Subject: Loading cell for our grinding machines

We build grinding machines, and about 25 customers a year want one that keeps working through an unmanned shift. Please design a robot cell with part racks that we can build ourselves. It needs a six-axis arm with a payload of 70 kg and a tool flange to ISO 9409-1-100-6-M8. People should see the arm at work but not be able to reach it.

The parts sit in fixtures of 400 x 200 mm and weigh up to 50 kg with the fixture. Most are up to 75 mm high, some up to 220 mm. The cell should hold at least 40 parts, 14 of them tall. The tall ones come and go in batches on an ordinary hand pallet jack. At the right-hand side an operator must be able to load and fetch low parts while the arm works elsewhere. Each part has to be set down within 0.2 mm.

The grinding machine docks against the rear half of the left side. Its loading opening reaches from 1.35 to 2.1 m above the floor, and its clamping point lies 500 mm inside. The arm must not run while no machine is docked.

There is room for 3.0 m of width, 2.5 m of depth and 2.4 m of height; the arm's power cabinet may stand elsewhere. Without parts the cell must stay below 2,300 kg, for our crane.

The halls have coolant mist and grinding dust, so we ask for IP54. There is three-phase 400 V and shop air at 7 bar. If either fails, the arm must hold its position and its part. Safety distances follow ISO 13855.

# The design

## What a full load weighs, and where it hangs

Each fixture rides on an aluminium carrier, 400 x 200 x 28, with a coupling block at one end: about 7 kg. With a 50 kg part that makes 57 kg, so I size for 600 N. The tool adds about 6 kg, which keeps the flange under 70 kg.

The carrier's middle lies 244 from the coupling face and 385 from the J6 axis (141 + 44 + 200). That gives 146 N m on the coupling and 231 N m on the wrist.

## Fitting 46 parts round one arm

| Choice | Taken | Alternative | Why it loses |
|---|---|---|---|
| Storage | two floor bays of 8, a buffer of 4, a side rack of 26 | everything at floor level | 46 x 0.22 x 0.40 m = 4.0 m², the whole 2 x 2 m frame |
| Grip | carrier held by its end | held from above | a level would need 28 + 86 + 175 + 63 + 30 = 382 mm; the rack's 1,284 mm then holds 4 levels, not 7 |
| Batches | pallets on pins, drawn out by the jack | drawers | eight carriers are 4.8 kN, hanging about 0.6 m outside the frame |
| J5 and J6 motors | behind the elbow | in the wrist | 12.4 kg at 1.03 m adds 125 N m to J3, which has about 20 spare |

Tall parts stand in the bays, open above. Low ones go on rack levels 214 apart and buffer levels 220 apart.

## The farthest shelf sets the arm

The top front place of the rack puts the wrist centre 1,392 out from the shoulder and 1,250 above it, which is 1,870 away, and 1,878 once the carrier is lifted 12 off its pin. Links of 870 and 1,030 (1,016 along, 170 up) give 1,900. An arm more than 22 mm shorter loses that place.

Toward the machine, with the forearm 4.5 degrees below level, the carrier's middle reaches 564 beyond the wall. The hatch is 285 wide, for a carrier of 200, and open from 1,380 to 2,030.

## Torque, joint by joint

Needs are static, with a 600 N carrier and estimated link masses.

| Joint | Needs, N m | Ratio | Motor at stall x ratio | Joint rating | Motor at top speed |
|---|---|---|---|---|---|
| J1 | acceleration only | 134 | 2,950 | 1,960 | 3,580 rpm |
| J2 | about 2,500, at the rack | 185 | 4,070 | 3,450 | 3,700 |
| J3 | 1,380 | 156 | 1,870 | 1,400 | 3,120 |
| J4 | 235 | 110 | 440 | 294 | 4,130 |
| J5 | 235, flange down | 88 | 352 | 294 | 3,300 |
| J6 | 0 upright, 235 level | 92 | 368 | 147 | 3,450 |

All six use cycloidal reducers whose main bearings carry the next link, at J5 with a ball bearing on the opposite side. The spur gears sit ahead of the reducers, which divide their backlash. At J1 a pair has 0.25 mm at 102.5 radius; through 36:1 that is 0.11 mm at the machine's clamping point. J6's five pairs add up to 0.024 rad; through 59:1 and at 385 that is another 0.16 mm.

## Two shafts through one forearm

J5 is driven by a 36 x 20 tube, J6 by a 17 mm shaft inside it. Between bearings 839 apart the shaft would whirl at about 2,900 rpm; it runs at 2,210. The tube's rear bearing floats with 1 mm of room, because the aluminium forearm grows more than the steel tube. Three lip seals separate the grease rooms.

## Footing, shelves and grip

A welded frame is not flat enough for the arm. Its plate is therefore machined separately to 21.5 mm and screwed to six pads on peelable 3 mm packs. Twelve feet carry the frame, four the rack.

A buffer shelf has two flats, 70 x 12. Each takes 300 N at 136 from the column: 41 N m over 1,680 mm³ is 24 MPa.

Springs pull the carrier's stud in with 7.5 kN. About the block's edge, 31 away, that resists 232 N m against the 146 needed. Air at 6 bar only opens it, and each motor has a spring-applied brake.

At the rack a full carrier is too heavy to lift by hand, and its rails leave no way in for forks. Its outer end therefore has two bores, 16 wide and 60 deep, for the prongs of a lifting aid, and an M10 thread between them for a hand screw that keeps the prongs in. The 600 N act 200 from that end: 120 N m over 804 mm³ is 149 MPa in the prongs, which asks for heat-treated steel.

## People on three sides

The front has glazed doors with a guard lock. Lifting a pallet off its pins opens that bay's switch. A coded switch reads the docked machine.

The rack's outer side stays open, so two scanners watch 2,020 mm of floor around it: 1,600 mm/s x 0.5 s + 1,155 + 65. While someone is there, the controller keeps the arm 400 off the rack.

## Pieces and processes at 25 a year

| Pieces | Material | Process, and what it asks |
|---|---|---|
| Beams, rails of the stores | mild steel S235 | sawn and drilled; stock sections |
| Front posts, top rails, columns, rack ends | mild steel S235 | laser-cut and folded; inside radius of one thickness |
| Robot plate | mild steel S235 | milled on both faces, top ground |
| Base, upper arm, wrist body | ductile iron | sand cast; hollow inside, seats machined afterwards |
| Turret, swing housing | cast iron | sand cast with cored rooms |
| Elbow housing, gear cover, forearm, cable arm | aluminium A356 | sand cast; the first three to T6 |
| Turret cover; elbow cover | ABS; PA12 | vacuum-formed; sintered |
| Spur gears | 16MnCr5 | hobbed, case-hardened |
| Shafts; cartridges | 42CrMo4; C45 | turned, fitted seats ground where needed |
| Carriers, 47 a cell | aluminium 6061-T6 | milled from plate |
| Panes | PC | routed; oversize holes, or foam tape on the doors, let them grow |

Motors, reducers, bearings, mitre gears, seals, coupling module, scanners, locks and controls are bought. Who casts, hobs and sinters the rest, the buyer's own works or a supplier, is still open.

## Leads and hose

The harness rises through J1, crosses the turret under a cast cable arm, enters the upper arm on the J2 axis and leaves through J3 to the motors. Of the harness, only the tool's hose and sensor lead run outside, clipped along the forearm. The cell's own leads mostly run inside the top rails, or low down to the bay and dock switches and the scanners.

## Building and servicing

The frame is welded and coated, then the robot plate is levelled. The arm is built aside: base, turret, upper arm, elbow, then the complete forearm and wrist. It is craned onto two dowels. Panes, tool, controls, rack, pallets and doors follow.

Each joint has reamed gauge holes for zeroing, and the gear rooms have a grease inlet and an outlet. A hand hole in the upper arm reaches the harness.

## Against the brief

| Target | Verdict |
|---|---|
| 70 kg, parts of 50 kg, ISO flange | flange met; the load to be tested, since J3 has only about 20 N m to spare by estimated masses; J6 limit below |
| 40 parts, 14 tall | met: 46 and 16; whether they last an unmanned shift depends on the grinding time, which the buyer has yet to name |
| Heights 75 and 220 | met if the buyer's heights include the fixture: 86 and 250; if not, it has only 11 on the rack, whose levels would have to go further apart |
| Pallet jack | met: 100 under the bearers |
| Arm in sight but out of reach | to be tested: panes, sheets and locked doors, but the rack's side relies on the scanners. The top is open at 2.11 m, so the controller's zones must also keep the arm as far from its edge as ISO 13857 asks |
| Loading the rack during work | not met yet: a full carrier of 57 kg is too heavy to lift by hand. Its outer end can be held, but the lifting aid has still to be worked out before release. It must reach the top level at 1.8 m, and not tip under at least 159 N m (600 N, 265 inside the rack's face). It must lift a carrier 59, to pass 13 over the pins and 13 under the next rails, and shift each level's front one 10 to 13 sideways, past the rack's upright. Afterwards it is wheeled out of the scanners' field; then to be tested |
| Set down within 0.2 mm | not shown: the play of J1 and J6 alone can add up to 0.27 mm. Their gears must be set closer, or every place approached from the same side; then to be tested |
| Clamping point 500 inside, opening 1.35 to 2.1 m | met: 564; hatch 1.38 to 2.03 m |
| No running undocked | to be tested with the safety controller |
| 3.0 x 2.5 x 2.4 m | met: 2.63 x 2.21 x 2.15 m, over scanner, brackets and lamp. The watched floor reaches 4.5 m from the left side, and 2.0 m beyond the rack's front and rear ends; I have to ask the buyer if it can be kept clear |
| 2,300 kg | not shown yet: about 2,000 kg, the arm 560 of it; the rest is estimated, and must be summed piece by piece before the cell is craned |
| IP54 | to be tested; the cabinet door is slotted, so the controller's own case must give it |
| 400 V, 7 bar | air met: the regulator is set to 6 bar; the 400 V feeds the arm's separate power cabinet, to be tested with it |
| Holds on failure | to be tested |
| ISO 13855 | to be tested: the scanners' distance holds only if the arm stands still within 0.5 s of someone's entering, their own 70 ms and the controller's time included |

Trade-offs I accept:

- J3 has almost no margin at rated torque with a full carrier straight ahead. Its links must be weighed before release; if they are heavier than estimated, it needs a larger reducer.
- J6 holds a full carrier at rated torque only within about 38 degrees of upright (147 / 235), so the controller must be set to refuse steeper tilts.
- J2 to J6 have no hard stops, only the controller's limits. J1, J2 and J3 could each drive the arm through a pane within their own ranges, so the controller's zones that keep it off the panes are safety-rated, and slow it near them so that it can stop short. Before release they must be proven with a full carrier at the highest speed they allow.
- J1's crush stop is meant for the poses possible in this cell. Whether its cups take up the arm's energy there, at 160 degrees a second with a full carrier, has still to be calculated. An arm stretched out in the open would overload it.
- Changing a batch stops the arm.
- A fitter enters over a sill 682 high. He or she could fall there, so two sets of removable steps with a handrail come with the cell, to be set outside and inside where a pallet has been drawn out. Treads at 230 and 460 leave a last rise of 222, and the steps are at most 700 wide, as the beams stand 785 apart.
- The restart doesn't suit these steps yet. The 20 s from its inner to its outer reset are too short to clear them and bring the pallet back, but with a longer time someone else could crawl in unseen under the sill. Before release an order of resets has to be worked out that rules this out.

The model doesn't have the lifting aid or the steps with their handrail yet, and its restart still has the 20 s.

design.py (build123d, millimetres) builds the pieces and their assembly, and ends with product, the parts list, where each made piece names the folder of its shop programs. Its other words: bodies: what moves as one, the first standing still; joins: how the copies of a body hold; joints: a tree, each at 0 in the pose drawn; stops: copies that meet at the end of a range; couples: gears, screws, belts and cables; followers: pushed along until they touch; cables: drawn only; order: each copy with the way it comes from, and how far; show: about six seconds of the product at work; pushed: stays until it is moved on; carries: the load of its use; yearly: how many are made in a year; spec: the ratings, loads, sizes and flows of such a product; drives: what moves each axis; tools: tool points with their payload; tolerances: datums, sizes and fits that matter, by piece. Part 1 of 6:

FILE: design.py
"""Machine-tending cell: a six-axis 70 kg arm in a glazed frame, with two pallet bays, a buffer and a side rack."""

import math
from collections import defaultdict, namedtuple
from contextlib import contextmanager
from functools import cache

from build123d import *


# Machined features. side: the way the face looks; top, level, floor: places along that axis; at: places across it.
Flat = namedtuple("Flat", "side level within", defaults=(None,))
Seat = namedtuple("Seat", "side top floor d at fit lead", defaults=((0, 0), True, True))
Holes = namedtuple("Holes", "side top at d depth kind head sink", defaults=("drill", 0, 0))
Pocket = namedtuple("Pocket", "side top floor corners")
Gear = namedtuple("Gear", "module teeth width bore hub_d hub_l", defaults=(0, 0))
Motor = namedtuple("Motor", "flange spigot circle screw plate length shaft reach shoulder")
Reducer = namedtuple("Reducer", "carrier length flange flange_from flange_to spigot spigot_to bore sleeve")


def ring(d, count, first=0, centre=(0, 0), skip=()):
    """Places on a bolt circle."""
    return polar(d, [first + 360 * k / count for k in range(count) if k not in skip], centre)


def polar(d, angles, centre=(0, 0)):
    return [(centre[0] + d / 2 * math.cos(math.radians(a)), centre[1] + d / 2 * math.sin(math.radians(a))) for a in angles]


def mirrored(places):
    return [(u, -v) for u, v in places]


def grease_port(side, top, at, wall, d=6):
    """M6 for an inlet nipple, M8 x 1 for an outlet plug, which comes out while grease is pumped in."""
    return Holes(side, top, [at], d, 10, "port", 0, wall)


def gauge_hole(side, top, at, depth=8):
    """There is one on each side of a joint; a gauge with two pins enters both only at the axis's zero (J3: at -90)."""
    return Holes(side, top, [at], 6, depth, "ream")


def centres(a, b):
    return a.module * (a.teeth + b.teeth) / 2


# ---- Standard parts
PITCH = {3: 0.5, 4: 0.7, 5: 0.8, 6: 1, 8: 1.25, 10: 1.5, 12: 1.75, 14: 1, 16: 2, 20: 2.5, 22: 1.5, 32: 1.5}  # M14, M22 and M32 are fine threads
PORT_PITCH, G18 = 1, (9.728, 0.907)  # grease ports; the pipe thread G 1/8
CLEAR = {3: 3.4, 4: 4.5, 5: 5.5, 6: 6.6, 8: 9, 10: 11, 12: 13.5, 16: 17.5, 20: 22}
HEAD = {3: 5.5, 4: 7, 5: 8.5, 6: 10, 8: 13, 10: 16, 12: 18, 16: 24, 20: 30}  # ISO 4762
SINK = {4: 8, 5: 10, 6: 11, 8: 15, 10: 18, 12: 20, 16: 26, 20: 33}  # DIN 974 counterbores
KEYS = {12: (4, 4, 2.5, 1.8), 14: (5, 5, 3, 2.3), 19: (6, 6, 3.5, 2.8), 28: (8, 7, 4, 3.3), 30: (8, 5, 3.1, 2)}  # DIN 6885-1 (30: the low form, -3), by shaft: width, height, depth in shaft, in hub
KEY_L = {12: 10, 14: 16, 30: 20}
WASHERS = {6: (12, 6.4, 1.6), 10: (20, 10.5, 2), 20: (37, 21, 3)}  # ISO 7089
BEARINGS = {"6801": (12, 21, 5), "6001": (12, 28, 8), "6807": (35, 47, 7), "6908": (40, 62, 12)}  # all sealed on both sides, with C4 clearance for their tight seats
SHIM, WIDE_SHIM = (18, 12.05, 1), (20, 14.05, 1)  # DIN 988; each mitre pair's mesh is set by a thicker or thinner one
TIGHT, PLAY, LEAD = 0.02, 0.04, 0.8  # a gear's bore under size, to be shrunk on warm; play of spigots and bonded seats; lead-in chamfer
BEARING_FIT, REDUCER_PLAY = 0.01, 0.1  # k5 on shafts and N7 in bearing seats; play of the reducers' large spigots
RUN_GAP = 1  # between a turning part and the machined face beside it
# A part that a pilot or a round dowel locates is clocked by a diamond pin, which gives way toward it
CLOCK_L, CLOCK_SHANK, CLOCK_PLAY, CLOCK_LAND = 20, {6: 12, 8: 10}, 0.03, 1
BACKLASH, MITRE_BACKLASH = 0.05, 0.02  # off each tooth: of a spur gear in modules, which covers its growth in hardening and the spigots' play; of a lapped mitre gear in mm
CLIP_T, CLIP_REACH, BASE_CLIP, HARNESS_CLIP, HOSE_CLIP = 1.5, 8, (34, 44), (38, 27), (14, 7)  # band; from its screw to the bundle; the bundles

# ---- Arm: axes
ARM_AT = (1095, 1545, 184.5)
SHOULDER_X, SHOULDER_Z, UPPER_L, ELBOW_Z, FORE_L, WRIST_L = 150, 565, 870, 170, 1016, 175
POSE = {"J1": 2, "J2": 6.5, "J3": -2, "J4": 0, "J5": 85.5, "J6": 2}
RANGE = {"J1": (-180, 180), "J2": (-90, 135), "J3": (-232, 78), "J4": (-360, 360), "J5": (-125, 125), "J6": (-360, 360)}  # J3 against the upper arm; near the ends of J2 the controller narrows it to keep the wrist off the turret
SHOULDER = (SHOULDER_X, SHOULDER_Z)

# ---- Arm: drives
BIG_MOTOR = Motor(174, 114.3, 200, 12, 18, 232, 28, 72, 28)
MID_MOTOR = Motor(130, 110, 145, 8, 12, 186, 19, 33, 15)
SMALL_MOTOR = Motor(90, 80, 100, 6, 9, 190, 14, 39, 14)
J1_REDUCER = Reducer(250, 96, 347, 8, 65, 284, 92, 72, 100)
J2_REDUCER = Reducer(236, 126, 325, 6, 35, 270, 122, 0, 48)
J3_REDUCER = Reducer(170, 72, 254, 6, 55, 204, 71, 44, 64)
J4_REDUCER = Reducer(162, 72, 186, 36, 67, 150, 73, 44, 64)
J5_REDUCER = Reducer(100, 58, 156, 48, 57, 118, 6, 0, 24)
J6_REDUCER = Reducer(96, 48, 148, 1, 22, 105, 46, 0, 24)
REDUCTION = {"J1": 36, "J2": 185, "J3": 41, "J4": 36, "J5": 41, "J6": 59}
J1_PINION, J1_GEAR = Gear(2.5, 22, 24, 28, 44, 20), Gear(2.5, 82, 22, 72)
J3_PINION, J3_GEAR = Gear(2, 20, 18, 19), Gear(2, 76, 16, 42)
J4_PINION, J4_GEAR = Gear(1.5, 34, 12, 14, 24, 27), Gear(1.5, 104, 12, 42)
J5_PINION, J5_GEAR = Gear(1.5, 20, 12, 14, 24, 13), Gear(1.5, 44, 12, 30, 40, 16)
J6_PINION, J6_GEAR = Gear(1.5, 25, 12, 14), Gear(1.5, 39, 12, 12)
WRIST_GEAR, IDLER = Gear(1.5, 28, 12, 12), Gear(1.5, 28, 12, 24)
SMALL_MITRE, INPUT_MITRE, TUBE_MITRE = Gear(2, 18, 8, 12, 22, 28), Gear(1.5, 36, 8, 14, 24, 41), Gear(1.5, 36, 6, 30, 40, 56)  # hub_l: mounting distance
MITRE_SCREWS = {SMALL_MITRE: (24, 5), INPUT_MITRE: (35, 5), TUBE_MITRE: (32, 8)}  # M4 set screw opposite the key: place, length
GEAR_RECESS = 3
J1_GEAR_BOLTS, SMALL_GEAR_BOLTS = ring(86, 6), ring(54, 6)
J1_CARRIER_BOLTS, J1_CASE_BOLTS_AT = ring(190, 12, 15), (66, 96, 126, 156, 186, 216, 306, 336)
J1_CASE_CIRCLE = 316
J1_CASE_BOLTS = polar(J1_CASE_CIRCLE, J1_CASE_BOLTS_AT)
J2_CARRIER_BOLTS, J2_CASE_BOLTS = ring(186, 12, 15), ring(300, 12, 15)
J3_CARRIER_BOLTS, J3_CASE_BOLTS = ring(136, 12, 15), ring(230, 12, 15, skip=(5, 6))
J4_CASE_CIRCLE = 172
J4_CARRIER_BOLTS, J4_CASE_BOLTS, J4_DOWEL = ring(112, 8, 22.5), ring(J4_CASE_CIRCLE, 16, skip=(8,)), polar(J4_CASE_CIRCLE, [180])
J5_CARRIER_BOLTS, J5_CASE_BOLTS = ring(78, 6, 30), ring(138, 8, 22.5)
J6_CARRIER_BOLTS, J6_DOWEL, J6_CASE_BOLTS = ring(80, 6, -15), polar(80, [135]), ring(123, 8, 22.5)
J1_PIPE, J1_SEAL = (60, 3, 145, 314), (60, 75, 8)  # pipe: outside, wall, from, to; seal: DIN 3760
J3_PIPE, J3_SEAL = (40, 2.5, 32, 164), (40, 52, 7)
SEAL_LEAD, SEAL_TRACK = (3, 4), 20  # a pipe's lead-in for its seal, off the diameter and long; its hardened length
TUBE_SEAL, HUB_SEAL, TRUNNION_SEAL = (32, 47, 7), (40, 55, 7), (40, 50, 5)  # they shut the wrist's three grease rooms: in the forearm's collar, in the bearing spacer, and in the swing housing's cheek

# ---- Base
FOOT_X, FOOT_Y, FOOT_T, FOOT_R = 535, 550, 30, 35
FOOT_BOLTS = [(x, y) for x in (-225, 225) for y in (-242, 242)]
FOOT_DOWELS = [(245, -160), (-245, 160)]
BASE_TOP, J1_FACE, BASE_ROOF = 174, 170, 138
BASE_SHAPE = [(0, 0), (480, 0), (480, FOOT_T), (430, 60, 30), (404, 150, 12), (330, 160, 10), (324, BASE_TOP), (0, BASE_TOP)]
BASE_ROOM = [(0, -1), (410, -1), (400, 50, 20), (376, BASE_ROOF, 20), (0, BASE_ROOF)]
BOX_X, BOX_Y, BOX_Z, BOX_WALL, BOX_ROOF = (-290, -195), (-206, 40), (20, 208), 16, 28
BOX_BOLTS = [(y, z) for y in (BOX_Y[0] + 9, sum(BOX_Y) / 2, BOX_Y[1] - 9) for z in (FOOT_T + 9, BOX_Z[1] - 9)]
BOX_EYE = (-243, 2)
BASE_CLIP_AT, BASE_CLIP_Z = (-66, 21), 112
# J1's stop: a steel heel under the turret swings a dog against one of two crush cups, 2.5 degrees past either end of the range.
# A cup bears the drive's peak; in a crash it folds against its cheek on the ductile base, and is then renewed
STOP_ANGLE, HEEL_R, HEEL_D, HEEL_Z, DOG_R = 22, 200, 30, (211, 300), 282
HEEL_AT, HEEL_BOSS, HEEL_BOSS_Z = polar(2 * HEEL_R, [STOP_ANGLE])[0], 64, (240, 310)
DOG_L, DOG_ENDS, DOG_T, DOG_PIN, DOG_SWING = 94, (20, 10), 24, 16, 25  # between the centres of its round ends; their radii
DOG_AT, DOG_TAPER = polar(2 * DOG_R, [STOP_ANGLE + 180])[0], math.degrees(math.asin((DOG_ENDS[0] - DOG_ENDS[1]) / DOG_L))
PIVOT_L, PIVOT_THREAD, PIVOT_BOSS = 40, 18, (32, 168)  # ISO 7379; the boss under the roof: diameter, underside
DOG_STOCK, DOG_Z, DOG_PLAY = 25, BOX_Z[1] + 1, 0.3  # the dog is faced from plate, and turns on a faced boss under the screw's head
PIVOT_Z = DOG_Z + DOG_T + DOG_PLAY - PIVOT_L
CUP_D, CUP_BORE, CUP_L, CUP_FLOOR, CUP_AT = 22, 15, 40, 4, 52  # CUP_AT: along the dog's flank
CUP = [(CLEAR[6], 0), (CUP_D, 0), (CUP_D, CUP_L), (CUP_BORE, CUP_L), (CUP_BORE, CUP_FLOOR), (CLEAR[6], CUP_FLOOR)]
CUP_TAP = Holes("+Z", 0, [(0, 0)], 6, 14, "tap")
CHEEK_FACE = DOG_ENDS[0] + CUP_L
CHEEK = [(20, CHEEK_FACE, 3), (66, CHEEK_FACE, 3), (66, CHEEK_FACE + 55, 6), (20, CHEEK_FACE + 55, 6)]  # as far as the box's top reaches
BOND_AT, BOND_BOSS, BOND_Z = (-140, -245), 20, FOOT_T + 5  # the base's earth point, faced and left bare
BOND_HOLE = Holes("+Z", BOND_Z, [BOND_AT], 6, 18, "tap", BOND_BOSS + 2, 1)
J1_GAUGE = (-201, -8)
BASE_CUTS = [
    Flat("-Z", 0), Flat("+Z", BASE_TOP), Flat("+Z", DOG_Z),
    Seat("+Z", BASE_TOP, J1_FACE, J1_REDUCER.carrier), Seat("+Z", J1_FACE, J1_PIPE[2], J1_PIPE[0]),
    Holes("+Z", J1_FACE, J1_CARRIER_BOLTS, 12, J1_FACE - BASE_ROOF, "tap"), Holes("+Z", FOOT_T, FOOT_BOLTS, CLEAR[20], FOOT_T, "drill", 40, 2),
    Holes("+Z", BOX_Z[1], [BOX_EYE], 16, BOX_ROOF, "tap"), Holes("-X", BOX_X[0], BOX_BOLTS, 6, 12, "tap"),
    Holes("+Z", FOOT_T, FOOT_DOWELS, 12, FOOT_T, "ream"), BOND_HOLE,
    Holes("+Z", DOG_Z, [DOG_AT], 12, DOG_Z - PIVOT_BOSS[1], "tap", DOG_PIN, DOG_Z - PIVOT_Z)]
BASE_JIG = [gauge_hole("+Z", BOX_Z[1], J1_GAUGE), Holes("-Z", BASE_CLIP_Z, [BASE_CLIP_AT], 5, 11, "tap")]

# ---- Turret
TURRET_UNDER, TURRET_TOP, J1_ROOM = 235, 345, 300
TURRET_SHAPE = [(0, TURRET_UNDER), (350, TURRET_UNDER), (360, 246), (432, 246), (432, 260), (424, 260), (424, 268, 4), (392, 276, 8), (386, TURRET_TOP, 6), (0, TURRET_TOP)]
J1_MOTOR_AT, J1_MOTOR_Z = (-50, -120), 348
J1_PAD = [(-144, -214, 22), (44, -214, 22), (44, -33, 10), (-144, -33, 10)]
NOTCH_W, NOTCH_Z = 30, 284
J2_RING_D, J2_RING_Y, J2_FLOOR = 350, (-12, 110), 14
TURRET_WEB, TURRET_WEB_Y = [(48, 330), (48, 440), (150, 500), (292, 470), (190, 300), (150, 275)], (-8, 80)
TURRET_KNEE, TURRET_KNEE_X = [(0, 330), (0, 404), (-8, 404), (-66, TURRET_TOP), (-66, 330)], (76, 126)  # behind the neck
NECK_CORE, NECK_CORE_Y = [(80, 284), (126, 284), (164, 314, 20), (220, 402, 12), (80, 402, 12)], (18, 52)  # the neck is a closed box, cored from J1's gear room
TURRET_APRON, TURRET_APRON_Y = [(-26, 388), (60, 388), (60, 520), (-22, 560), (-26, 556)], (38, 46)
STOP_LUG, STOP_LUG_Z = [(195, 12), (262, 12, 5), (262, 56, 5), (228, 56, 5), (228, 104, 5), (175, 104)], (240, 258)
DECK_BOLTS = [(-108, 87), (-62, 161)]
HARNESS_CLIP_AT = (-35, 90)
TURRET_PORTS = [grease_port("+Z", TURRET_TOP, at, TURRET_TOP - J1_ROOM, d) for at, d in (((66, -88), 6), ((-100, 10), 8))]
TURRET_PORTS += [grease_port("-Y", J2_RING_Y[0], (SHOULDER_X + dx, SHOULDER_Z), J2_FLOOR - J2_RING_Y[0], d) for dx, d in ((112, 6), (-112, 8))]
TURRET_JIG = [*TURRET_PORTS, Holes("+Z", TURRET_TOP, DECK_BOLTS, 6, 14, "tap"), Holes("+Z", TURRET_TOP, [HARNESS_CLIP_AT], 5, 11, "tap"),
              gauge_hole("-Z", 246, J1_GAUGE, 30), gauge_hole("+X", SHOULDER_X + J2_RING_D / 2, (95, SHOULDER_Z)),
              Holes("-Z", HEEL_Z[1], [(HEEL_AT[0], HEEL_AT[1] + 11)], 5, HEEL_BOSS_Z[1] - HEEL_Z[1])]  # the last vents the heel's seat
TURRET_CUTS = [
    Flat("-Z", TURRET_UNDER), Flat("+Z", J1_MOTOR_Z), Flat("+Y", J2_RING_Y[1]), Flat("-Y", J2_RING_Y[0]),
    Seat("-Z", TURRET_UNDER, 268, J1_REDUCER.spigot), Seat("-Z", HEEL_BOSS_Z[0], HEEL_Z[1], HEEL_D, HEEL_AT),
    Seat("+Z", J1_MOTOR_Z, 338, BIG_MOTOR.spigot, J1_MOTOR_AT), Seat("-Z", J1_ROOM, J1_ROOM + J1_SEAL[2], J1_SEAL[1]),
    Seat("+Y", J2_RING_Y[1], J2_RING_Y[1] - 26, J2_REDUCER.spigot, SHOULDER), Seat("-Y", J2_RING_Y[0], J2_FLOOR, BIG_MOTOR.spigot, SHOULDER),
    Holes("+Z", J1_MOTOR_Z, ring(BIG_MOTOR.circle, 4, 45, J1_MOTOR_AT), 12, 24, "tap"),
    Holes("+Z", J1_MOTOR_Z, J1_CASE_BOLTS, CLEAR[16], J1_MOTOR_Z - TURRET_UNDER, "drill", SINK[16], J1_MOTOR_Z - NOTCH_Z + 2),
    Holes("-Y", J2_RING_Y[0], ring(300, 12, 15, SHOULDER), CLEAR[12], J2_RING_Y[1] - J2_RING_Y[0], "drill", SINK[12], 20),
    Holes("-Y", J2_RING_Y[0], ring(BIG_MOTOR.circle, 4, 45, SHOULDER), 12, J2_FLOOR - J2_RING_Y[0], "tap")]

# ---- Turret cover: each face by three of its corners, anticlockwise from outside
COVER_WALL, COVER_EDGE, COVER_RIM = 3, 9, 350
TURRET_COVER = [
    [(250, -250, 698), (250, -50, 698), (10, -50, 698)],
    [(14, -250, 698), (14, -50, 698), (-218, -150, 572)],
    [(0, -50, 698), (200, -50, 698), (0, 37, 552)],
    [(0, 37, 552), (200, 37, 552), (0, 47, 350)],
    [(-128, 37, 552), (-134, 47, 350), (-214, -120, 552)],
    [(-214, -120, 552), (-224, -120, 350), (-214, -250, 552)],
    [(0, -249, 698), (0, -266, 350), (200, -249, 698)],
    [(250, 0, 698), (250, -200, 698), (267, 0, 350)],
    [(222, -266, 350), (267, -221, 350), (250, -229, 698)]]  # this corner is cut back to pass the crate
COVER_BOLTS = [(6, -100, 366), (6, 10, 366), (5, -170, 366)]  # face, place along it, height
COVER_GAP = J2_RING_D / 2 + 5
COVER_BEAD = ((-138, 38, COVER_RIM - 40), (-131, 26, 540))  # up the corner behind the deck
COVER_OPENINGS = [
    Pocket("+Y", 48, J2_RING_Y[0] - 16, [(SHOULDER_X - COVER_GAP, 330), (SHOULDER_X + COVER_GAP, 330), (SHOULDER_X + COVER_GAP, SHOULDER_Z + COVER_GAP, COVER_GAP), (SHOULDER_X - COVER_GAP, SHOULDER_Z + COVER_GAP, COVER_GAP)]),
    Pocket("+Y", 48, 20, [(-110, 330), (0, 330), (0, 384), (-110, 384, 11)])]  # cable way
COVER_WASHER = (18, 6.4, 1.6)  # ISO 7093 M6
COVER_HOLE = Holes("+Z", 0.5, [(0, 0)], CLEAR[6], COVER_WALL + 1)
COVER_TAP = Holes("+Z", -COVER_WALL, [(0, 0)], 6, 11, "tap")
COVER_LUG = [(-COVER_WALL, 10), (-20, 10), (-20, -14), (-28, -22), (-90, -22), (-90, -48), (-COVER_WALL, -40, 10)]

# ---- Cable arm
CABLE_ARM_Y, CABLE_WALL, DECK_Z, DECK_SKIRT = (244, 304), 5, 386, 300
CABLE_END, CABLE_END_D = (164, 562), 88
CABLE_ARM = [(-40, DECK_SKIRT), (-6, DECK_SKIRT, 12), (236, 569, 46), (164, 633, 46), (-40, 406, 12)]
CABLE_ARM_BACK = [*CABLE_ARM[:3], (143, 652, 46), (-40, 448, 12)]  # its top rises toward the upper arm
CABLE_DECK, DECK_STEP = [(24, 50), (24, 270), (-36, 300), (-64, 294), (-122, 263, 8), (-132, 50)], (-40, 191, 6)  # it steps down beyond this corner
DECK_HOLE = Holes("+Z", DECK_Z, [(-120, 164)], 8, CABLE_WALL)
CABLE_LUG, CABLE_LUG_Y = [(84, 560), (138, 620), (103, 644, 4), (82, 720, 3), (47, 699, 3)], (266, 276)
CABLE_LEDGE, LEDGE_Y = [(-60, DECK_Z - DECK_STEP[2]), (-56, DECK_Z - DECK_STEP[2]), (25, 470), (-20, 511), (-60, 511)], 282  # a strip along its outer edge is sunk
CABLE_ARM_CUTS = [Holes("+Z", DECK_Z, DECK_BOLTS, CLEAR[6], DECK_Z - TURRET_TOP, "drill", SINK[6], 8), DECK_HOLE, Flat("+Y", CABLE_ARM_Y[1])]

# ---- Upper arm
ARM_FACE, HUB_D, HEAD_D, ARM_WALL, ARM_EDGE, ARM_CROWN = 141, 330, 222, 9, 7, 5
ARM_ROWS = [  # along the arm, middle, half width, inner face, outer face, inner wall
    (-20, 8, 96, ARM_FACE + 3, 200, 22), (180, 8, 94, ARM_FACE + 3, 200, 22), (290, 8, 92, 102, 200, 9), (470, 8, 90, 102, 200, 9), (570, 5, 88, 124, 200, 9), (612, 4, 88, 124, 200, 9),
    (700, 1, 101, 135, 222.5, 12), (757, 0, 109, ARM_FACE, 237, 30), (UPPER_L, 0, HEAD_D / 2, ARM_FACE, 237, 30)]
HUB_Y, HUB_RIM, HUB_FLOOR, HUB_BOSS_Y, HUB_NECK_D = 198, 18, 174, 240, 100
HUB_HOLE = (-138, 222)
CARRIER_Y = ARM_FACE + 4
# Through a hand hole in the inner face the harness is fed to J3 and clipped to the outer wall
HAND_AT, HAND_HOLE, HAND_PAD, HAND_Y, HAND_PITCH = (3, 645), (80, 66), (116, 98), (122, 145), (96, 78)
HAND_BOLTS = [(HAND_AT[0] + u * HAND_PITCH[0] / 2, HAND_AT[1] + v * HAND_PITCH[1] / 2) for u in (-1, 1) for v in (-1, 1)]
ARM_CLIP_AT, ARM_CLIP_Y = (HAND_AT[0] - CLIP_REACH - HARNESS_CLIP[0] / 2, HAND_AT[1]), 190
UPPER_CUTS = [
    Flat("-Y", ARM_FACE), Seat("-Y", ARM_FACE, CARRIER_Y, J2_REDUCER.carrier), Seat("-Y", ARM_FACE, CARRIER_Y, J3_REDUCER.carrier, (0, UPPER_L)),
    Seat("-Y", CARRIER_Y, J3_PIPE[3], J3_PIPE[0], (0, UPPER_L)),
    Holes("-Y", CARRIER_Y, J2_CARRIER_BOLTS, 12, 20, "tap"), Holes("-Y", CARRIER_Y, ring(136, 12, 15, (0, UPPER_L)), 10, 23, "tap"),
    Holes("+Z", 0, [HUB_HOLE], 12, 18, "tap"), Flat("-Y", HAND_Y[0]), Holes("-Y", HAND_Y[0], HAND_BOLTS, 5, 12, "tap")]
CASE_RELIEF = Seat("-Y", ARM_FACE - 5, ARM_FACE, J3_REDUCER.flange + 6, (0, UPPER_L), fit=False)  # J3's case turns clear of the cast slope
UPPER_JIG = [Holes("-Y", ARM_CLIP_Y, [ARM_CLIP_AT], 5, 10, "tap"), gauge_hole("+X", HUB_D / 2, (160, 0)), gauge_hole("+X", HEAD_D / 2, (156, UPPER_L))]

# ---- Elbow
J3_MOTOR_Y, J3_ROOM_Y, J3_FLANGE_Y = 36, 50, 90
J3_SEAT_Y = CARRIER_Y - J3_REDUCER.length - RUN_GAP
J3_MOTOR_AT = (-centres(J3_PINION, J3_GEAR), 0)
CASE_X, CASE_FLOOR, GEAR_COVER_X, GEAR_COVER_ROOF, KEEL_Z = (116, 150), 128, 183, 171, (46, 70)
ELBOW_WEB, ELBOW_WEB_Y = [(-112, -58), (-182, 84, 8), (-150, 100, 8), (-80, 104), (80, 228), (125, 228), (125, 80), (148, 80), (148, KEEL_Z[0] - 1), (172, 44, 8), (208, -2, 10), (178, -16, 10), (152, 18, 14), (100, 18)], (54, 86)
ELBOW_BACKING, ELBOW_BACKING_Y = [(-40, 60), (-40, 140), (84, 250, 12), (CASE_FLOOR, 250), (CASE_FLOOR, 80), (CASE_X[1], 80), (CASE_X[1], KEEL_Z[0]), (100, 18)], (J3_MOTOR_Y, ELBOW_WEB_Y[1])
ELBOW_BRACE, ELBOW_BRACE_Y = [(CASE_FLOOR, 134), (-20, 134), (-20, 155), (84, 250, 12), (CASE_FLOOR, 250)], (ELBOW_WEB_Y[1], 98)  # under the cover
KEEL = [(-20, J3_MOTOR_Y + 4), (-20, J3_MOTOR_Y), (CASE_X[0], -116), (CASE_FLOOR, -116), (CASE_FLOOR, J3_MOTOR_Y + 4)]  # a shelf under the wrist motors takes the forearm's side loads
ELBOW_GUARD, ELBOW_GUARD_Y = [(-30, -67), (-152, -67, 10), (-166, -30), (-214, -6, 10), (-228, 100, 5), (-30, 100)], (J3_MOTOR_Y, 54)
ELBOW_PAD = [(-182, 72, 6), (-182, 98, 6), (-120, 98), (-120, 72)]
CASE_OUTLINE = [(100, 72, 14), (100, 256, 14), (62, 280, 20), (-84, 280, 20), (-128, 296, 10), (-156, 236, 14), (-156, 72, 14), (-130, 72), (-116, KEEL_Z[0], 8), (76, KEEL_Z[0], 8), (86, 72)]
GEAR_COVER_D, GEAR_COVER_STEP, GEAR_ROOM_D, PINION_BOSS_D, PINION_ROOM_D = 228, 162, 188, 96, 62
CASE_ROOM_D, MOTOR_ROOM_D, SPOT_FACE = 104, 86, 1
MOTOR_SIDE = -12
MOTOR_RISE = math.sqrt(centres(J5_PINION, J5_GEAR) ** 2 - MOTOR_SIDE ** 2)
WRIST_MOTORS = {"J4": (-centres(J4_PINION, J4_GEAR), ELBOW_Z), "J5": (MOTOR_SIDE, ELBOW_Z + MOTOR_RISE), "J6": (MOTOR_SIDE, ELBOW_Z - MOTOR_RISE)}
GEAR_X = {"J6": 130, "J5": 143, "J4": 157}
CASE_BOLTS = [(90, 84), (90, 252), (-125, 278), (-142, 228), (-142, 86), (-92, 84)]
BOSS_BOLTS = polar(205, (68, 112, -68, -112), (0, ELBOW_Z))
COVER_EAR, COVER_EAR_D, COVER_EAR_X = (103, 214), 20, 178
CASE_DOWELS = [(-118, 250), (-118, 86)]
PRY_SLOTS_Y, PRY_SLOT = (-80, 23), (8, (274, 281))  # in the case's top, for a lever to part the gear cover from it
J4_AXIS = (0, ELBOW_Z)
ELBOW_CLIP_AT, ELBOW_CLIP_Z = (CLIP_REACH + HARNESS_CLIP[0] / 2, 0), CLIP_T + HARNESS_CLIP[1] / 2
ELBOW_PORTS = [grease_port("-Y", J3_MOTOR_Y, at, J3_ROOM_Y - J3_MOTOR_Y, d) for at, d in (((66, 10), 6), ((-10, -66), 8))]
ELBOW_PORTS += [grease_port("-Y", -156, (139, ELBOW_Z), 12), grease_port("-Z", KEEL_Z[0], (139, MOTOR_SIDE), 36, 8)]
ELBOW_JIG = [*ELBOW_PORTS, Holes("-Z", ELBOW_CLIP_Z, [ELBOW_CLIP_AT], 5, 10, "tap"), gauge_hole("-Z", -J3_REDUCER.flange / 2, (0, 70))]
HOOD_BOLTS = [(-156, 112), (-156, 222), (100, 200)]
ELBOW_CUTS = [
    Flat("+Y", J3_FLANGE_Y), Flat("-Y", J3_MOTOR_Y, [(-165, -70), (-28, -70), (-28, 70), (-165, 70)]), Flat("+X", CASE_X[1]),
    Seat("+Y", J3_FLANGE_Y, J3_SEAT_Y, J3_REDUCER.spigot), Seat("+Y", J3_ROOM_Y, J3_ROOM_Y - J3_SEAL[2], J3_SEAL[1]), Seat("-Y", J3_MOTOR_Y, 43, MID_MOTOR.spigot, J3_MOTOR_AT),
    *[Seat("+X", CASE_FLOOR, CASE_X[0], SMALL_MOTOR.spigot, at, lead=False) for at in WRIST_MOTORS.values()],
    Holes("-Y", J3_MOTOR_Y, J3_CASE_BOLTS, CLEAR[10], J3_FLANGE_Y - J3_MOTOR_Y, "drill", SINK[10], 12),
    Holes("-Y", J3_MOTOR_Y, ring(MID_MOTOR.circle, 4, 45, J3_MOTOR_AT), 8, 18, "tap"),
    Holes("-X", CASE_X[0], [p for at in WRIST_MOTORS.values() for p in ring(SMALL_MOTOR.circle, 4, 45, at)], 6, 14, "tap"),
    Holes("+X", CASE_X[1], CASE_BOLTS + BOSS_BOLTS, 8, 18, "tap"), Holes("+X", CASE_X[1], CASE_DOWELS, 8, 12, "ream")]
GEAR_COVER_CUTS = [
    Flat("-X", CASE_X[1]), Flat("+X", GEAR_COVER_X), Seat("+X", GEAR_COVER_X, GEAR_COVER_ROOF, J4_REDUCER.spigot, J4_AXIS),
    Holes("-X", GEAR_COVER_ROOF, [(y, z + ELBOW_Z) for y, z in J4_CASE_BOLTS], CLEAR[6], GEAR_COVER_X - GEAR_COVER_ROOF, "drill", 13, SPOT_FACE),
    Holes("+X", GEAR_COVER_X, [(y, z + ELBOW_Z) for y, z in J4_DOWEL], 6, GEAR_COVER_X - GEAR_COVER_ROOF, "ream"),
    Holes("+X", GEAR_COVER_X, BOSS_BOLTS, CLEAR[8], GEAR_COVER_X - CASE_X[1], "drill", SINK[8], 9),
    Holes("+X", GEAR_COVER_STEP, CASE_BOLTS, CLEAR[8], GEAR_COVER_STEP - CASE_X[1], "drill", SINK[8], 2),
    Holes("-X", CASE_X[1], CASE_DOWELS, 8, GEAR_COVER_STEP - CASE_X[1], "ream")]
GEAR_COVER_JIG = [gauge_hole("-Z", ELBOW_Z - GEAR_COVER_D / 2, (169, 0))]

# ---- Elbow cover: a wedge, a hump and a tail, each by its side outline
HOOD_WALL, HOOD_EDGE, HOOD_FAR, HOOD_NEAR, HUMP_NEAR = 3, 9, -160, 105, 64
HOOD_WEDGE = [(140, -200), (140, 257), (80, 257, 14), (-106, 118), (-106, -200)]
HOOD_HUMP = [(140, -200), (140, 290), (80, 268, 40), (-84, 290, 70), (-134, 248, 10), (-172, 160), (-172, -200)]
HUMP_FACETS = [[(-172, 30, 150), (-134, HUMP_NEAR, 240), (-86, HUMP_NEAR, 140)], [(0, HOOD_FAR, 252), (100, HOOD_FAR, 252), (0, -126, 290)], [(0, HUMP_NEAR, 266), (0, 50, 290), (100, HUMP_NEAR, 266)]]
HOOD_TAIL = [(-90, -200), (-90, 112), (-150, 150, 50), (-248, 130, 8), (-222, 20), (-170, -10), (-170, -200)]
HOOD_RIM = [(CASE_X[0] - 1, 130), (-70, 122), (-110, 112), (-260, 116), (-260, -300), (CASE_X[0] - 1, -300)]
HOOD_HEM = -72

# ---- Forearm
COLLAR_X, COLLAR_END, FORE_END, COLLAR_D, NECK_FLANGE_D = 250, 315, 866, 162, 126
FOREARM = [(0, COLLAR_X), (COLLAR_D, COLLAR_X), (COLLAR_D, COLLAR_END, 7), (120, COLLAR_END, 5), (120, 744, 40), (102, 764, 3), (102, 775, 2), (94, 775, 1.5), (94, 844, 4), (NECK_FLANGE_D, 848, 3), (NECK_FLANGE_D, FORE_END), (0, FORE_END)]
FOREARM_ROOM = [(0, 240), (42, 240), (42, 278), (98, 290, 12), (98, 740, 30), (64, 780, 10), (64, 844), (54, 852), (54, 870), (0, 870)]
LUGS_X, LUG_Y, LUG_D, LUG_TOP, LUG_RIB = (392, 732), 20, 20, 66, 10
LUGS = [(x, y) for x in LUGS_X for y in (-LUG_Y, LUG_Y)]
WRIST_CIRCLE, WRIST_SPIGOT = 108, 72
WRIST_BOLTS = polar(WRIST_CIRCLE, [90 * k + by for k in range(4) for by in (-15, 15)])  # where a straight driver passes the wrist body
WRIST_DOWEL = polar(WRIST_CIRCLE, [225])
COLLAR_PILOT, COLLAR_FLOOR = 90, COLLAR_X + 4
TUBE_BEARING_X = COLLAR_FLOOR + TUBE_SEAL[2] + 1  # behind its seal, in the same H7 bore, where it floats as the forearm grows with the heat
SEAL_GRIP = 0.15  # ISO 6194: that seal's rubber case over its nominal size
FOREARM_CUTS = [
    Flat("-X", COLLAR_X), Flat("+X", FORE_END), Seat("-X", COLLAR_X, COLLAR_FLOOR, COLLAR_PILOT), Seat("-X", COLLAR_FLOOR, TUBE_BEARING_X + BEARINGS["6807"][2] + RUN_GAP, BEARINGS["6807"][1] + BEARING_FIT),
    Seat("+X", FORE_END, FORE_END - 6, WRIST_SPIGOT), Holes("+X", FORE_END, WRIST_BOLTS, 8, 14, "tap"), Holes("+X", FORE_END, WRIST_DOWEL, 8, 10, "ream"),
    Holes("-X", COLLAR_X, J4_CARRIER_BOLTS, 8, 20, "tap")]
LUG_HOLES = Holes("+Z", LUG_TOP, LUGS, 8, 9, "tap")
CLIP_HOLES = Holes("-Y", -60, [(520, 0), (700, 0)], 5, 11, "tap")
FOREARM_GAUGE = gauge_hole("-Z", -COLLAR_D / 2, (285, 0))

# ---- Wrist body, about the wrist centre
SPIGOT_X = FORE_END - FORE_L - 5
NECK_X, NECK_D, BARREL_D, BARREL_Y, DISC_D, DISC_Y = FORE_END - FORE_L, 76, 90, (-22, 42), 136, -45
J5_FACE, MITRE_BEARING_X, NECK_FLANGE = -43, -35, 12
NECK_BORE, NECK_BORE_X = 62.5, MITRE_BEARING_X - BEARINGS["6908"][2]  # the bearing drops freely as far as its seat
SPACER = (62.3, 4.65, SPIGOT_X - 0.9, NECK_BORE_X - 0.1)  # takes the mitre gear's thrust to the forearm, and holds the hub's seal
SPACER_L, SPACER_RING, SPACER_GROOVE = SPACER[3] - SPACER[2], (59, 2), (59.2, (10, 12.7))  # the O-ring round it; its groove's diameter and place
# Each cross shaft runs in a cartridge that seats on its flange. The first is J5's trunnion: it is pressed in, and a set screw in its groove keeps it there
CARTRIDGE_D, CARTRIDGE_Y, TRUNNION_FLANGE, TRUNNION_GROOVE = 40, (30, 63), (46, (BARREL_Y[1], BARREL_Y[1] + 2)), (38, (33, 39))
TRUNNION_RELIEFS = [(CARTRIDGE_D - 0.6, (y, y + 1)) for y in (TRUNNION_FLANGE[1][0] - 1, TRUNNION_FLANGE[1][1])]
TRUNNION_SCREW = Holes("+X", BARREL_D / 2, [(sum(TRUNNION_GROOVE[1]) / 2, 0)], 6, (BARREL_D - CARTRIDGE_D) / 2 + 0.5, "tap")
CARTRIDGE_FLANGE, CARTRIDGE_BOLTS, GREASE_WAY = (62, 2.5), ring(54, 2, 90), 24.5  # the second is screwed to the cheek
CARTRIDGE_CUTS = [Holes("+Z", CARTRIDGE_Y[1] + CARTRIDGE_FLANGE[1], at, CLEAR[4], CARTRIDGE_FLANGE[1]) for at in (CARTRIDGE_BOLTS, ring(2 * GREASE_WAY, 2))]
WRIST_PAD_D, WRIST_PAD_Z, WRIST_PAD_AT = 16, 47, (0, -6)
MARK_SIZE, MARK_Y, MARK_ANGLE = (4, 16), 31, 31  # J5's witness mark on the barrel
WRIST_CUTS = [
    Flat("-Y", DISC_Y), Flat("+Y", BARREL_Y[1]), Seat("-Y", DISC_Y, J5_FACE, J5_REDUCER.carrier), Seat("+Y", BARREL_Y[1], CARTRIDGE_Y[0] - 2, CARTRIDGE_D - BEARING_FIT),
    Seat("-X", SPIGOT_X, MITRE_BEARING_X, BEARINGS["6908"][1] - BEARING_FIT, lead=False), Seat("-X", SPIGOT_X, NECK_BORE_X, NECK_BORE), Holes("-Y", J5_FACE, J5_CARRIER_BOLTS, 8, 13, "tap"),
    Holes("-X", NECK_X, WRIST_BOLTS, CLEAR[8], NECK_FLANGE), Holes("-X", NECK_X, WRIST_DOWEL, 8, NECK_FLANGE, "ream")]
WRIST_PORTS = [grease_port("-Z", -WRIST_PAD_Z, WRIST_PAD_AT, 17), grease_port("+Z", WRIST_PAD_Z, WRIST_PAD_AT, 17, 8)]
WRIST_JIG = [*WRIST_PORTS, gauge_hole("-Z", -DISC_D / 2, (0, -33))]

# ---- Swing housing, x along J6
SWING_RING_Y, CHEEK_Y, SIDE_COVER_Y = (-91, -49), (44, CARTRIDGE_Y[1]), 92
CROSS_X = 2 * centres(WRIST_GEAR, IDLER)
J6_FLANGE_X, J6_FACE = 140, 162
SWING_CONE = [(0, 72), (48, 72, 6), (140, 106, 10), (140, J6_FLANGE_X), (0, J6_FLANGE_X)]
SWING_BRIDGE, BRIDGE_Y = [(30, -62), (120, -42), (120, 42), (30, 62)], (-73, SWING_RING_Y[1])
SHIELD = [(-44, -52, 43), (56, -56, 20), (78, -76, 5), (90, -52, 6), (122, -30, 34), (122, 30, 34), (90, 52, 6), (78, 76, 5), (56, 56, 20), (-44, 52, 43)]
SIDE_BOLTS = [(-22, -34), (78, -50), (78, 50), (-22, 34)]
SIDE_ROOM = [(-26, -26, 25), (CROSS_X + 33, -34, 32), (CROSS_X + 33, 34, 32), (-26, 26, 25)]
SPUR_Y, MITRE_ROOM_D, SIDE_ROOM_Y = 66, 42, 84
TRUNNION_BEARING_Y = CHEEK_Y[1] - BEARINGS["6908"][2]
TRUNNION_SEAL_Y = TRUNNION_BEARING_Y - TRUNNION_SEAL[2] - 0.5
# The idler's pin has a shoulder for its bearing, and a head that lies between the idler and the side cover, so that neither can walk
IDLER_SHANK, IDLER_HEAD = (12 + BEARING_FIT, SPUR_Y + BEARINGS["6001"][2]), (32, SPUR_Y + IDLER.width + 1, SIDE_ROOM_Y - 0.2)
IDLER_RELIEF = (11.5, (IDLER_SHANK[1] - 1, IDLER_SHANK[1]))
IDLER_PIN = [(0, CHEEK_Y[0]), (11, CHEEK_Y[0]), (IDLER_SHANK[0], CHEEK_Y[0] + 0.5), IDLER_SHANK, (16, IDLER_SHANK[1]), (16, IDLER_HEAD[1]), IDLER_HEAD[:2], (IDLER_HEAD[0], IDLER_HEAD[2] - 0.5), (IDLER_HEAD[0] - 1, IDLER_HEAD[2]), (0, IDLER_HEAD[2])]
SWING_CUTS = [
    Flat("-Y", SWING_RING_Y[0]), Flat("+Y", CHEEK_Y[1]), Flat("+X", J6_FLANGE_X),
    Seat("-Y", SWING_RING_Y[0], SWING_RING_Y[1], J5_REDUCER.spigot), Seat("+X", J6_FLANGE_X, 113, J6_REDUCER.spigot),
    Seat("+Y", CHEEK_Y[1], TRUNNION_BEARING_Y, BEARINGS["6908"][1] - BEARING_FIT), Seat("+Y", TRUNNION_BEARING_Y, TRUNNION_SEAL_Y, TRUNNION_SEAL[1], lead=False),
    Seat("+Y", TRUNNION_SEAL_Y, CHEEK_Y[0] - 2, TRUNNION_FLANGE[0] + 1, lead=False),  # the trunnion's flange passes it, and turns at its mouth
    Seat("+Y", CHEEK_Y[1], CARTRIDGE_Y[0] - 2, CARTRIDGE_D + PLAY, (CROSS_X, 0)),
    Holes("-Y", SWING_RING_Y[0], J5_CASE_BOLTS, 6, 14, "tap"), Holes("+X", J6_FLANGE_X, J6_CASE_BOLTS, 6, 14, "tap"),
    Holes("+Y", CHEEK_Y[1], [(CROSS_X / 2, 0)], 12, CHEEK_Y[1] - CHEEK_Y[0], "ream"), Holes("+Y", CHEEK_Y[1], SIDE_BOLTS, 5, CHEEK_Y[1] - CHEEK_Y[0], "tap"),
    Holes("+Y", CHEEK_Y[1], [(CROSS_X + x, z) for x, z in CARTRIDGE_BOLTS], 4, 9.5, "tap")]
# Grease goes in at J6's mitre pair, through a drilling to the spur gears, and out at the side cover
SWING_PORT, SIDE_COVER_PORT = grease_port("-Y", BRIDGE_Y[0], (CROSS_X + 14, 0), 54), grease_port("+Y", SIDE_COVER_Y, (0, 0), 11, 8)
SWING_JIG = [SWING_PORT, Holes("+Y", CHEEK_Y[1], [(CROSS_X + GREASE_WAY, 0)], CLEAR[4], 44), gauge_hole("-Z", -J5_REDUCER.flange / 2, (0, -62)), gauge_hole("-Z", -70, (122, 0))]  # J6's twin is the flange's pin hole
SIDE_COVER_CUTS = [Pocket("-Y", CHEEK_Y[1], SIDE_ROOM_Y, SIDE_ROOM), Holes("+Y", SIDE_COVER_Y, SIDE_BOLTS, CLEAR[5], SIDE_COVER_Y - CHEEK_Y[1], "drill", SINK[5], 5.5), SIDE_COVER_PORT]
J5_CAP_BORE = J5_REDUCER.carrier + 2 * RUN_GAP
J5_CAP = [(J5_CAP_BORE, 0), (150, 0), (150, 4), (120, 4), (108, 12), (0, 12), (0, 8), (J5_CAP_BORE, 8)]

J5_CAP_CUTS = [Holes("+Z", 4, J5_CASE_BOLTS, CLEAR[6], 4)]

# ---- Wrist shafts
TUBE_D, TUBE_BODY, TUBE_BORE, TUBE_X = 30, 36, 20, (GEAR_X["J5"], FORE_L - 29)
SHAFT_D, SHAFT_BODY, SHAFT_X = 12, 17, (GEAR_X["J6"], FORE_L - 13)  # it would whirl at 2900 rpm, and runs at 2210 at most
TUBE_L, SHAFT_L = TUBE_X[1] - TUBE_X[0], SHAFT_X[1] - SHAFT_X[0]
CROSS_Y = (13, SPUR_Y + WRIST_GEAR.width)
TUBE_BEARING = TUBE_BEARING_X - TUBE_X[0]
# Each end's steps from its face inward: diameter, and where the step ends. Only the short seats are ground.
TUBE_STEPS = ([(TUBE_D + BEARING_FIT, J5_GEAR.hub_l + J5_GEAR.width), (TUBE_SEAL[0] - 0.5, TUBE_BEARING - 12), (TUBE_SEAL[0] + BEARING_FIT, TUBE_BEARING - 0.5),
               (BEARINGS["6807"][0] + BEARING_FIT, TUBE_BEARING + BEARINGS["6807"][2])],
              [(TUBE_D + BEARING_FIT, TUBE_MITRE.hub_l - FORE_L + TUBE_X[1])])
SHAFT_STEPS = [[(SHAFT_D + BEARING_FIT, beyond + BEARINGS["6801"][2]), (14, beyond + BEARINGS["6801"][2] + 3)] for beyond in (TUBE_X[0] - SHAFT_X[0], SHAFT_X[1] - TUBE_X[1])]
TUBE_KEYS = (16, TUBE_L - 16)
SHAFT_KEYS = (6.5, SHAFT_L - 8)
CROSS_KEYS = (8, CROSS_Y[1] - CROSS_Y[0] - 6.5)

# ---- Tool flange to ISO 9409-1-100-6-M8, and the tool
FLANGE_D, FLANGE_RIM, FLANGE_PILOT, FLANGE_BOLTS, FLANGE_DOWEL = 146, 125, 63, ring(100, 6, 0), polar(100, [30])
FLANGE_T, PILOT_H = WRIST_L - J6_FACE, 5
FLANGE_CUTS = [Holes("+Z", FLANGE_T, mirrored(J6_CARRIER_BOLTS), CLEAR[6], FLANGE_T, "drill", SINK[6], 6.5), Holes("+Z", FLANGE_T, FLANGE_BOLTS, 8, FLANGE_T, "tap"), Holes("+Z", FLANGE_T, FLANGE_DOWEL, 8, FLANGE_T, "ream"),
               Holes("+Z", FLANGE_T, mirrored(J6_DOWEL), 6, FLANGE_T, "ream")]
ADAPTER_X, ADAPTER_W, ADAPTER_Z, ADAPTER_RAMP = (-75, 141), 150, (-55, 8), (75, 98)
MODULE_L, MODULE_W, MODULE_H, STUD_Z = 46, 120, 44, -23
MODULE_BOLTS = [(ADAPTER_X[1] - 27, STUD_Z + dz) for dz in (-12, 12)]
BLOW_HOLES = [(ADAPTER_X[1] - 5, STUD_Z + dz) for dz in (-16, 0, 16)]
TOOL_PORTS = [(ADAPTER_X[1] - dx, STUD_Z) for dx in (38, 16)]  # air and sensor lead
ADAPTER_CUTS = [
    Pocket("+X", ADAPTER_X[1], ADAPTER_X[1] - MODULE_L, [(y * MODULE_W / 2, STUD_Z + z * MODULE_H / 2, 9) for y, z in ((-1, -1), (1, -1), (1, 1), (-1, 1))]),
    Holes("-Z", ADAPTER_Z[0], FLANGE_BOLTS, CLEAR[8], -ADAPTER_Z[0], "drill", SINK[8], 30), Holes("+Z", 0, mirrored(FLANGE_DOWEL), 8, 10, "ream"),
    *[Holes(side, way * ADAPTER_W / 2, MODULE_BOLTS, CLEAR[6], (ADAPTER_W - MODULE_W) / 2 + 2, "drill", SINK[6], 6.5) for side, way in (("+Y", 1), ("-Y", -1))],
    *[Holes(side, way * ADAPTER_W / 2, BLOW_HOLES, 5, 10) for side, way in (("+Y", 1), ("-Y", -1))],
    *[Holes("-Y", -ADAPTER_W / 2, [at], d, (ADAPTER_W - MODULE_W) / 2) for at, d in zip(TOOL_PORTS, (12, 7))]]

# ---- Carrier
CARRIER_L, CARRIER_W, CARRIER_T, RAIL_SPAN, RAIL_W, GROOVE = 400, 200, 28, 190, 70, 2
GROOVES = ((CARRIER_L - RAIL_SPAN) / 2, (CARRIER_L + RAIL_SPAN) / 2)
BLOCK_L, BLOCK_W, BLOCK_H = 44, 150, 62
STUD_AT = CARRIER_T - BLOCK_H / 2
BLOCK_BOLTS = [(y, CARRIER_T / 2) for y in (-52, 52)]
INDEX_Y, INDEX_D, SLIDE_STROKE, SLIDE_W, SLIDE_END, MODULE_MOUTH = (-28, 28), 10, 5, 16, 32, 3
LOW_PART, TALL_PART = 86, 250
NEST = Pocket("+Z", CARRIER_T, CARRIER_T - 8, [(CARRIER_L / 2 + 55 * x, 40 * y, 12) for x, y in ((-1, -1), (1, -1), (1, 1), (-1, 1))])
PIN_D, PIN_HOLE = 8, Holes("-Z", GROOVE, [(GROOVES[0], 0)], 9, 12)  # each place has a pin in its first rail
PIN_LEAD = 3  # countersink that finds the pin
NEST_BOLT = Holes("-Z", 0, [(CARRIER_L / 2, 0)], CLEAR[10], NEST.floor, "drill", SINK[10], 11)  # it draws the fixture into the nest by a T-slot nut
FIXTURE_Z, T_SLOT, T_LIP, T_ENTRY = NEST.floor + 0.5, (12, 20, 9), 8, 30  # DIN 650: neck, width and height; the nut goes in beside its place
STUD_COLLAR = 30  # its pilot in the block
# The outer end's hold for a lifting aid: bores for two prongs, and a thread for the hand screw that keeps them in
HOLD = [Holes("+X", CARRIER_L, [(y, CARRIER_T / 2) for y in (-70, 70)], 16, 60), Holes("+X", CARRIER_L, [(0, CARRIER_T / 2)], 10, 20, "tap")]
CARRIER_CUTS = [
    *[Pocket("-Z", 0, GROOVE, [(x - RAIL_W / 2 - 0.5, -120), (x + RAIL_W / 2 + 0.5, -120), (x + RAIL_W / 2 + 0.5, 120), (x - RAIL_W / 2 - 0.5, 120)]) for x in GROOVES],
    NEST, PIN_HOLE, NEST_BOLT, Holes("-X", 0, BLOCK_BOLTS, 10, 24, "tap"), *HOLD]
BLOCK_CUTS = [Holes("-X", -BLOCK_L, BLOCK_BOLTS, CLEAR[10], BLOCK_L, "drill", SINK[10], 14), Seat("-X", -BLOCK_L, -BLOCK_L + 4, STUD_COLLAR, (0, STUD_AT), lead=False), Holes("-X", -BLOCK_L + 4, [(0, STUD_AT)], 16, 26, "tap"),
              Holes("-X", -BLOCK_L, [(y, STUD_AT) for y in INDEX_Y], INDEX_D, 12, "ream")]
STUD_D, STUD_NECK, STUD_GROOVE, STUD_L, STUD_THREAD = 25, 17, (13, 23), 32, 22
STUD_KEY, STUD_SOCKET = 10, 7  # hexagon socket
STUD_FIT, STUD_RELIEF = STUD_D - PLAY, (4, 7)
# The module's slide wedges on a cone behind the stud's head, and draws the block's bare face against the adapter's with 7.5 kN: 230 N m against the 146 of a full carrier.
# It finds the groove with the stud 1.5 short, and has 1 of travel left for wear
PULL_ANGLE, SLIDE_TIP, SLIDE_NOSE = 15, STUD_NECK / 2 + 1, 1


def pull_cone(d):
    """The point of the stud's cone at a diameter."""
    return d, STUD_GROOVE[1] + (d - STUD_NECK) / 2 * math.tan(math.radians(PULL_ANGLE))


def in_module(z):
    """Where a place along a locked stud lies in the tool."""
    return ADAPTER_X[1] + STUD_RELIEF[0] - z


STUD = [(0, -STUD_THREAD), (13, -STUD_THREAD), (16, -STUD_THREAD + 1.5), (16, -4), (13, -4), (13, 0), (STUD_COLLAR - PLAY / 2, 0), (STUD_COLLAR - PLAY / 2, 4),
        *[(STUD_D - 1, z) for z in STUD_RELIEF], (STUD_FIT, STUD_RELIEF[1]), (STUD_FIT, STUD_GROOVE[0]),
        *[(STUD_NECK, z) for z in STUD_GROOVE], pull_cone(STUD_FIT), (STUD_FIT, STUD_L - 4), (20, STUD_L), (0, STUD_L)]
SLIDE_X = (in_module(pull_cone(STUD_D + 3)[1]), in_module(STUD_GROOVE[0] + 1))

# ---- Cell. A bar lies along its axis from the origin, w along the next axis and h along the one after; without a wall it is solid.
Bar = namedtuple("Bar", "axis length w h wall holes angle", defaults=(0, (), False))
# A plate lies on z = 0. A channel's web does too, its legs fold up at x = 0 and x = web, and it is long in y; ends: how far each leg and bend is set back.
Plate = namedtuple("Plate", "t corners windows holes", defaults=((), ()))
Channel = namedtuple("Channel", "t left web right length windows holes ends", defaults=((), (), (0, 0, 0, 0)))
# An angle has one such leg, at x = 0, and a flat of any outline.
Angle = namedtuple("Angle", "t leg length corners holes windows", defaults=((), ()))


def oblong(x, y, r=0):
    return [(x[0], y[0], r), (x[1], y[0], r), (x[1], y[1], r), (x[0], y[1], r)]


def sized(w, h):
    return oblong((0, w), (0, h))


def centred(at, size, r=0):
    return oblong(*[(c - s / 2, c + s / 2) for c, s in zip(at, size)], r)


def window(at, size, origin=(0, 0)):
    return centred([c - o for c, o in zip(at, origin)], size, 2)


def slot(x, y, length, wide):
    return oblong((x, x + length), (y - wide / 2, y + wide / 2), wide / 2)


CELL, TOP, UNDER, BEAM, SKIN, CAP_T = 2000, 2110, 60, 100, 5, 8
DECK, RAIL_H, RAIL_LIP = UNDER + BEAM, 80, 30
EAVES = TOP - RAIL_H
BEAMS_X, CROSS_Y_AT, FEET_Y = (0, 885, 1015, CELL - BEAM), (1262, CELL - BEAM), (42, 1312, CELL - 42)
POST_FACE, POST_SIDE = 88, 110
POST_NOTCH, RACK_SIDE = 26, 75  # the front posts are cut back below the sill for the pallets, and the right one beside the rack for the carriers
# The robot's plate is machined by itself, and screwed to pads in the welded frame on shim packs that are peeled until it lies level and unstrained
PLATE_AT, PLATE_STOCK, PLATE_SHIM, PAD, PAD_H = (800, CROSS_Y_AT[0]), 25, (37, 13, 3), 40, 80
PLATE_Z = DECK + PLATE_SHIM[2]
PADS = [(x, y) for y in (CROSS_Y_AT[0] + BEAM + PAD / 2, CROSS_Y_AT[1] - PAD / 2) for x in (BEAMS_X[1] - PAD / 2, BEAMS_X[2] + BEAM + PAD / 2, 1400)]
FRAME_BOND = (1500, CELL - 60)  # the frame's earth stud, masked for the coat
SILL_Z, SILL_H, WAIST_Z, WAIST_H, WAIST_T = 612, 70, 965, 100, 20
PANE_Z, PANE_TOP, PANE_T, PANE_INSET, PANE_LAP = WAIST_Z + WAIST_H, 2070, 6, 30, 45
BEAD_Z, BEAD_L = (PANE_Z - 60, PANE_Z + 20), CELL - 2 * POST_SIDE  # a glazing bar on the outside of each sill
PANE_FOOT, PANE_HOLE, PANE_WASHER = sum(BEAD_Z) / 2, 15, (30, 6.4, 1.5)  # the fixed panes hang on weld studs, in holes that let them grow with the heat
DOOR_X, DOOR_W, DOOR_Z, DOOR_H, DOOR_BAR, DOOR_T, DOOR_LAP = 91, 907, 686, 1341, 50, 25, 20
HINGES_Z, HINGE_W, HINGE_H, HINGE_T, HINGE_OFF, HINGE_OPEN = (833, 1880), 75, 52, 6, 9, 120
HINGE_X, HINGE_HOLE = (POST_FACE + DOOR_X) / 2, (27, 16)
HINGE_ROWS = [z + dz for z in HINGES_Z for dz in (-HINGE_HOLE[1], HINGE_HOLE[1])]
PANEL_X, PANEL_W, PANEL_Z, PANEL_H, PANEL_T = 6, 967, 119, 491, 2
PANEL_GAP, PANEL_STUDS_Z, STUD_HOLE = 1, (200, 529), 13  # each blue front is screwed to its pallet
MULLIONS_X, MULLIONS_Y, MULLION_W, MULLION_BOLTS = (124, 844), (1300, 1858), 60, (260, 884)
REAR_PANEL_X, REAR_SHEET_X, LEFT_PANEL_Y, LOW_PANEL_Z = (92, 866), (868, CELL - 40), (1265, 1888), (163, 963)
RIGHT_PANEL_Y, RIGHT_PANEL_BOLTS = (1262, 1925), (1275, 1910)
VENTS = [(245 + 148 * i, 713 - 35 * k) for i in range(3) for k in range(5)]
HATCH_Y, HATCH_Z = (1435, 1720), 1380  # wide enough for a carrier
COLUMN_X, COLUMN_Y, COLUMN_Z, COLUMN_T = 210, (100, 705), (PANE_Z, 1666, 1669, 2006), 4
SHELF_X, SHELF_Y, SHELVES_Z = 346, 497, [1117 + 220 * k for k in range(4)]
BULKHEAD_X, ARM_TAIL, SLOT_PLAY = 86, 6, 0.4  # the shelf arms run through the column's web into a bulkhead, and are welded to both
SHELF_ROOT = BULKHEAD_X - ARM_TAIL
DISPLAY_AT, DISPLAY_SIZE = (450, 1560), (220, 330)
STOP_AT, RACK_STOP_AT, STOP_HOLE = (160, 1300), (2430, 1432), 22.3  # round the corner from the doors, and from the rack's open side
KEY_AT, RESET_AT = (STOP_AT[0], 1390), (STOP_AT[0], 1470)  # lock-out key and reset, above the stop
INNER_STOP_AT, INNER_RESET_AT = (45, 1400), (45, 1480)  # inside the cell, on the column's rear leg
DOCK_AT, DOCK_LEAD = (55, 300), 8  # on the rear left post, where the machine tool docks: a switch for the machine's coded tag
DOCK_Y, DOCK_Z = CELL - DOCK_AT[0], DOCK_AT[1] - 50  # the bush for its lead
DISPLAY_HOLES = [(u * (DISPLAY_SIZE[0] / 2 + 7), v * (DISPLAY_SIZE[1] / 2 - 20)) for u in (-1, 1) for v in (-1, 1)]
DISPLAY_BOLTS = [(DISPLAY_AT[0] + u, DISPLAY_AT[1] + v) for u, v in DISPLAY_HOLES]
BAY_X, BAY_ROWS, BAY_Z, FLAT_T = [162.5 + 220 * k for k in range(4)], (415, 825), 200, 12
TUBE_H = 30
# A pallet lies on two tapered pins in its outer beam, which index it and keep it from being drawn. A pallet jack lifts it off them by its two bearers,
# which opens the bay's switch, and draws it out with its front; outside it stands on its legs, with 100 under the bearers for the forks.
RUNNERS_X, RUNNER_W, GUIDES_X, PALLET_Y, GUIDE_Y = (30, 915), 40, (9, 956), (7, 1190), 15
BEARER, BEARER_SPAN, BEARER_Y, PALLET_TRAVEL = 60, 440, (20, 1155), 1250
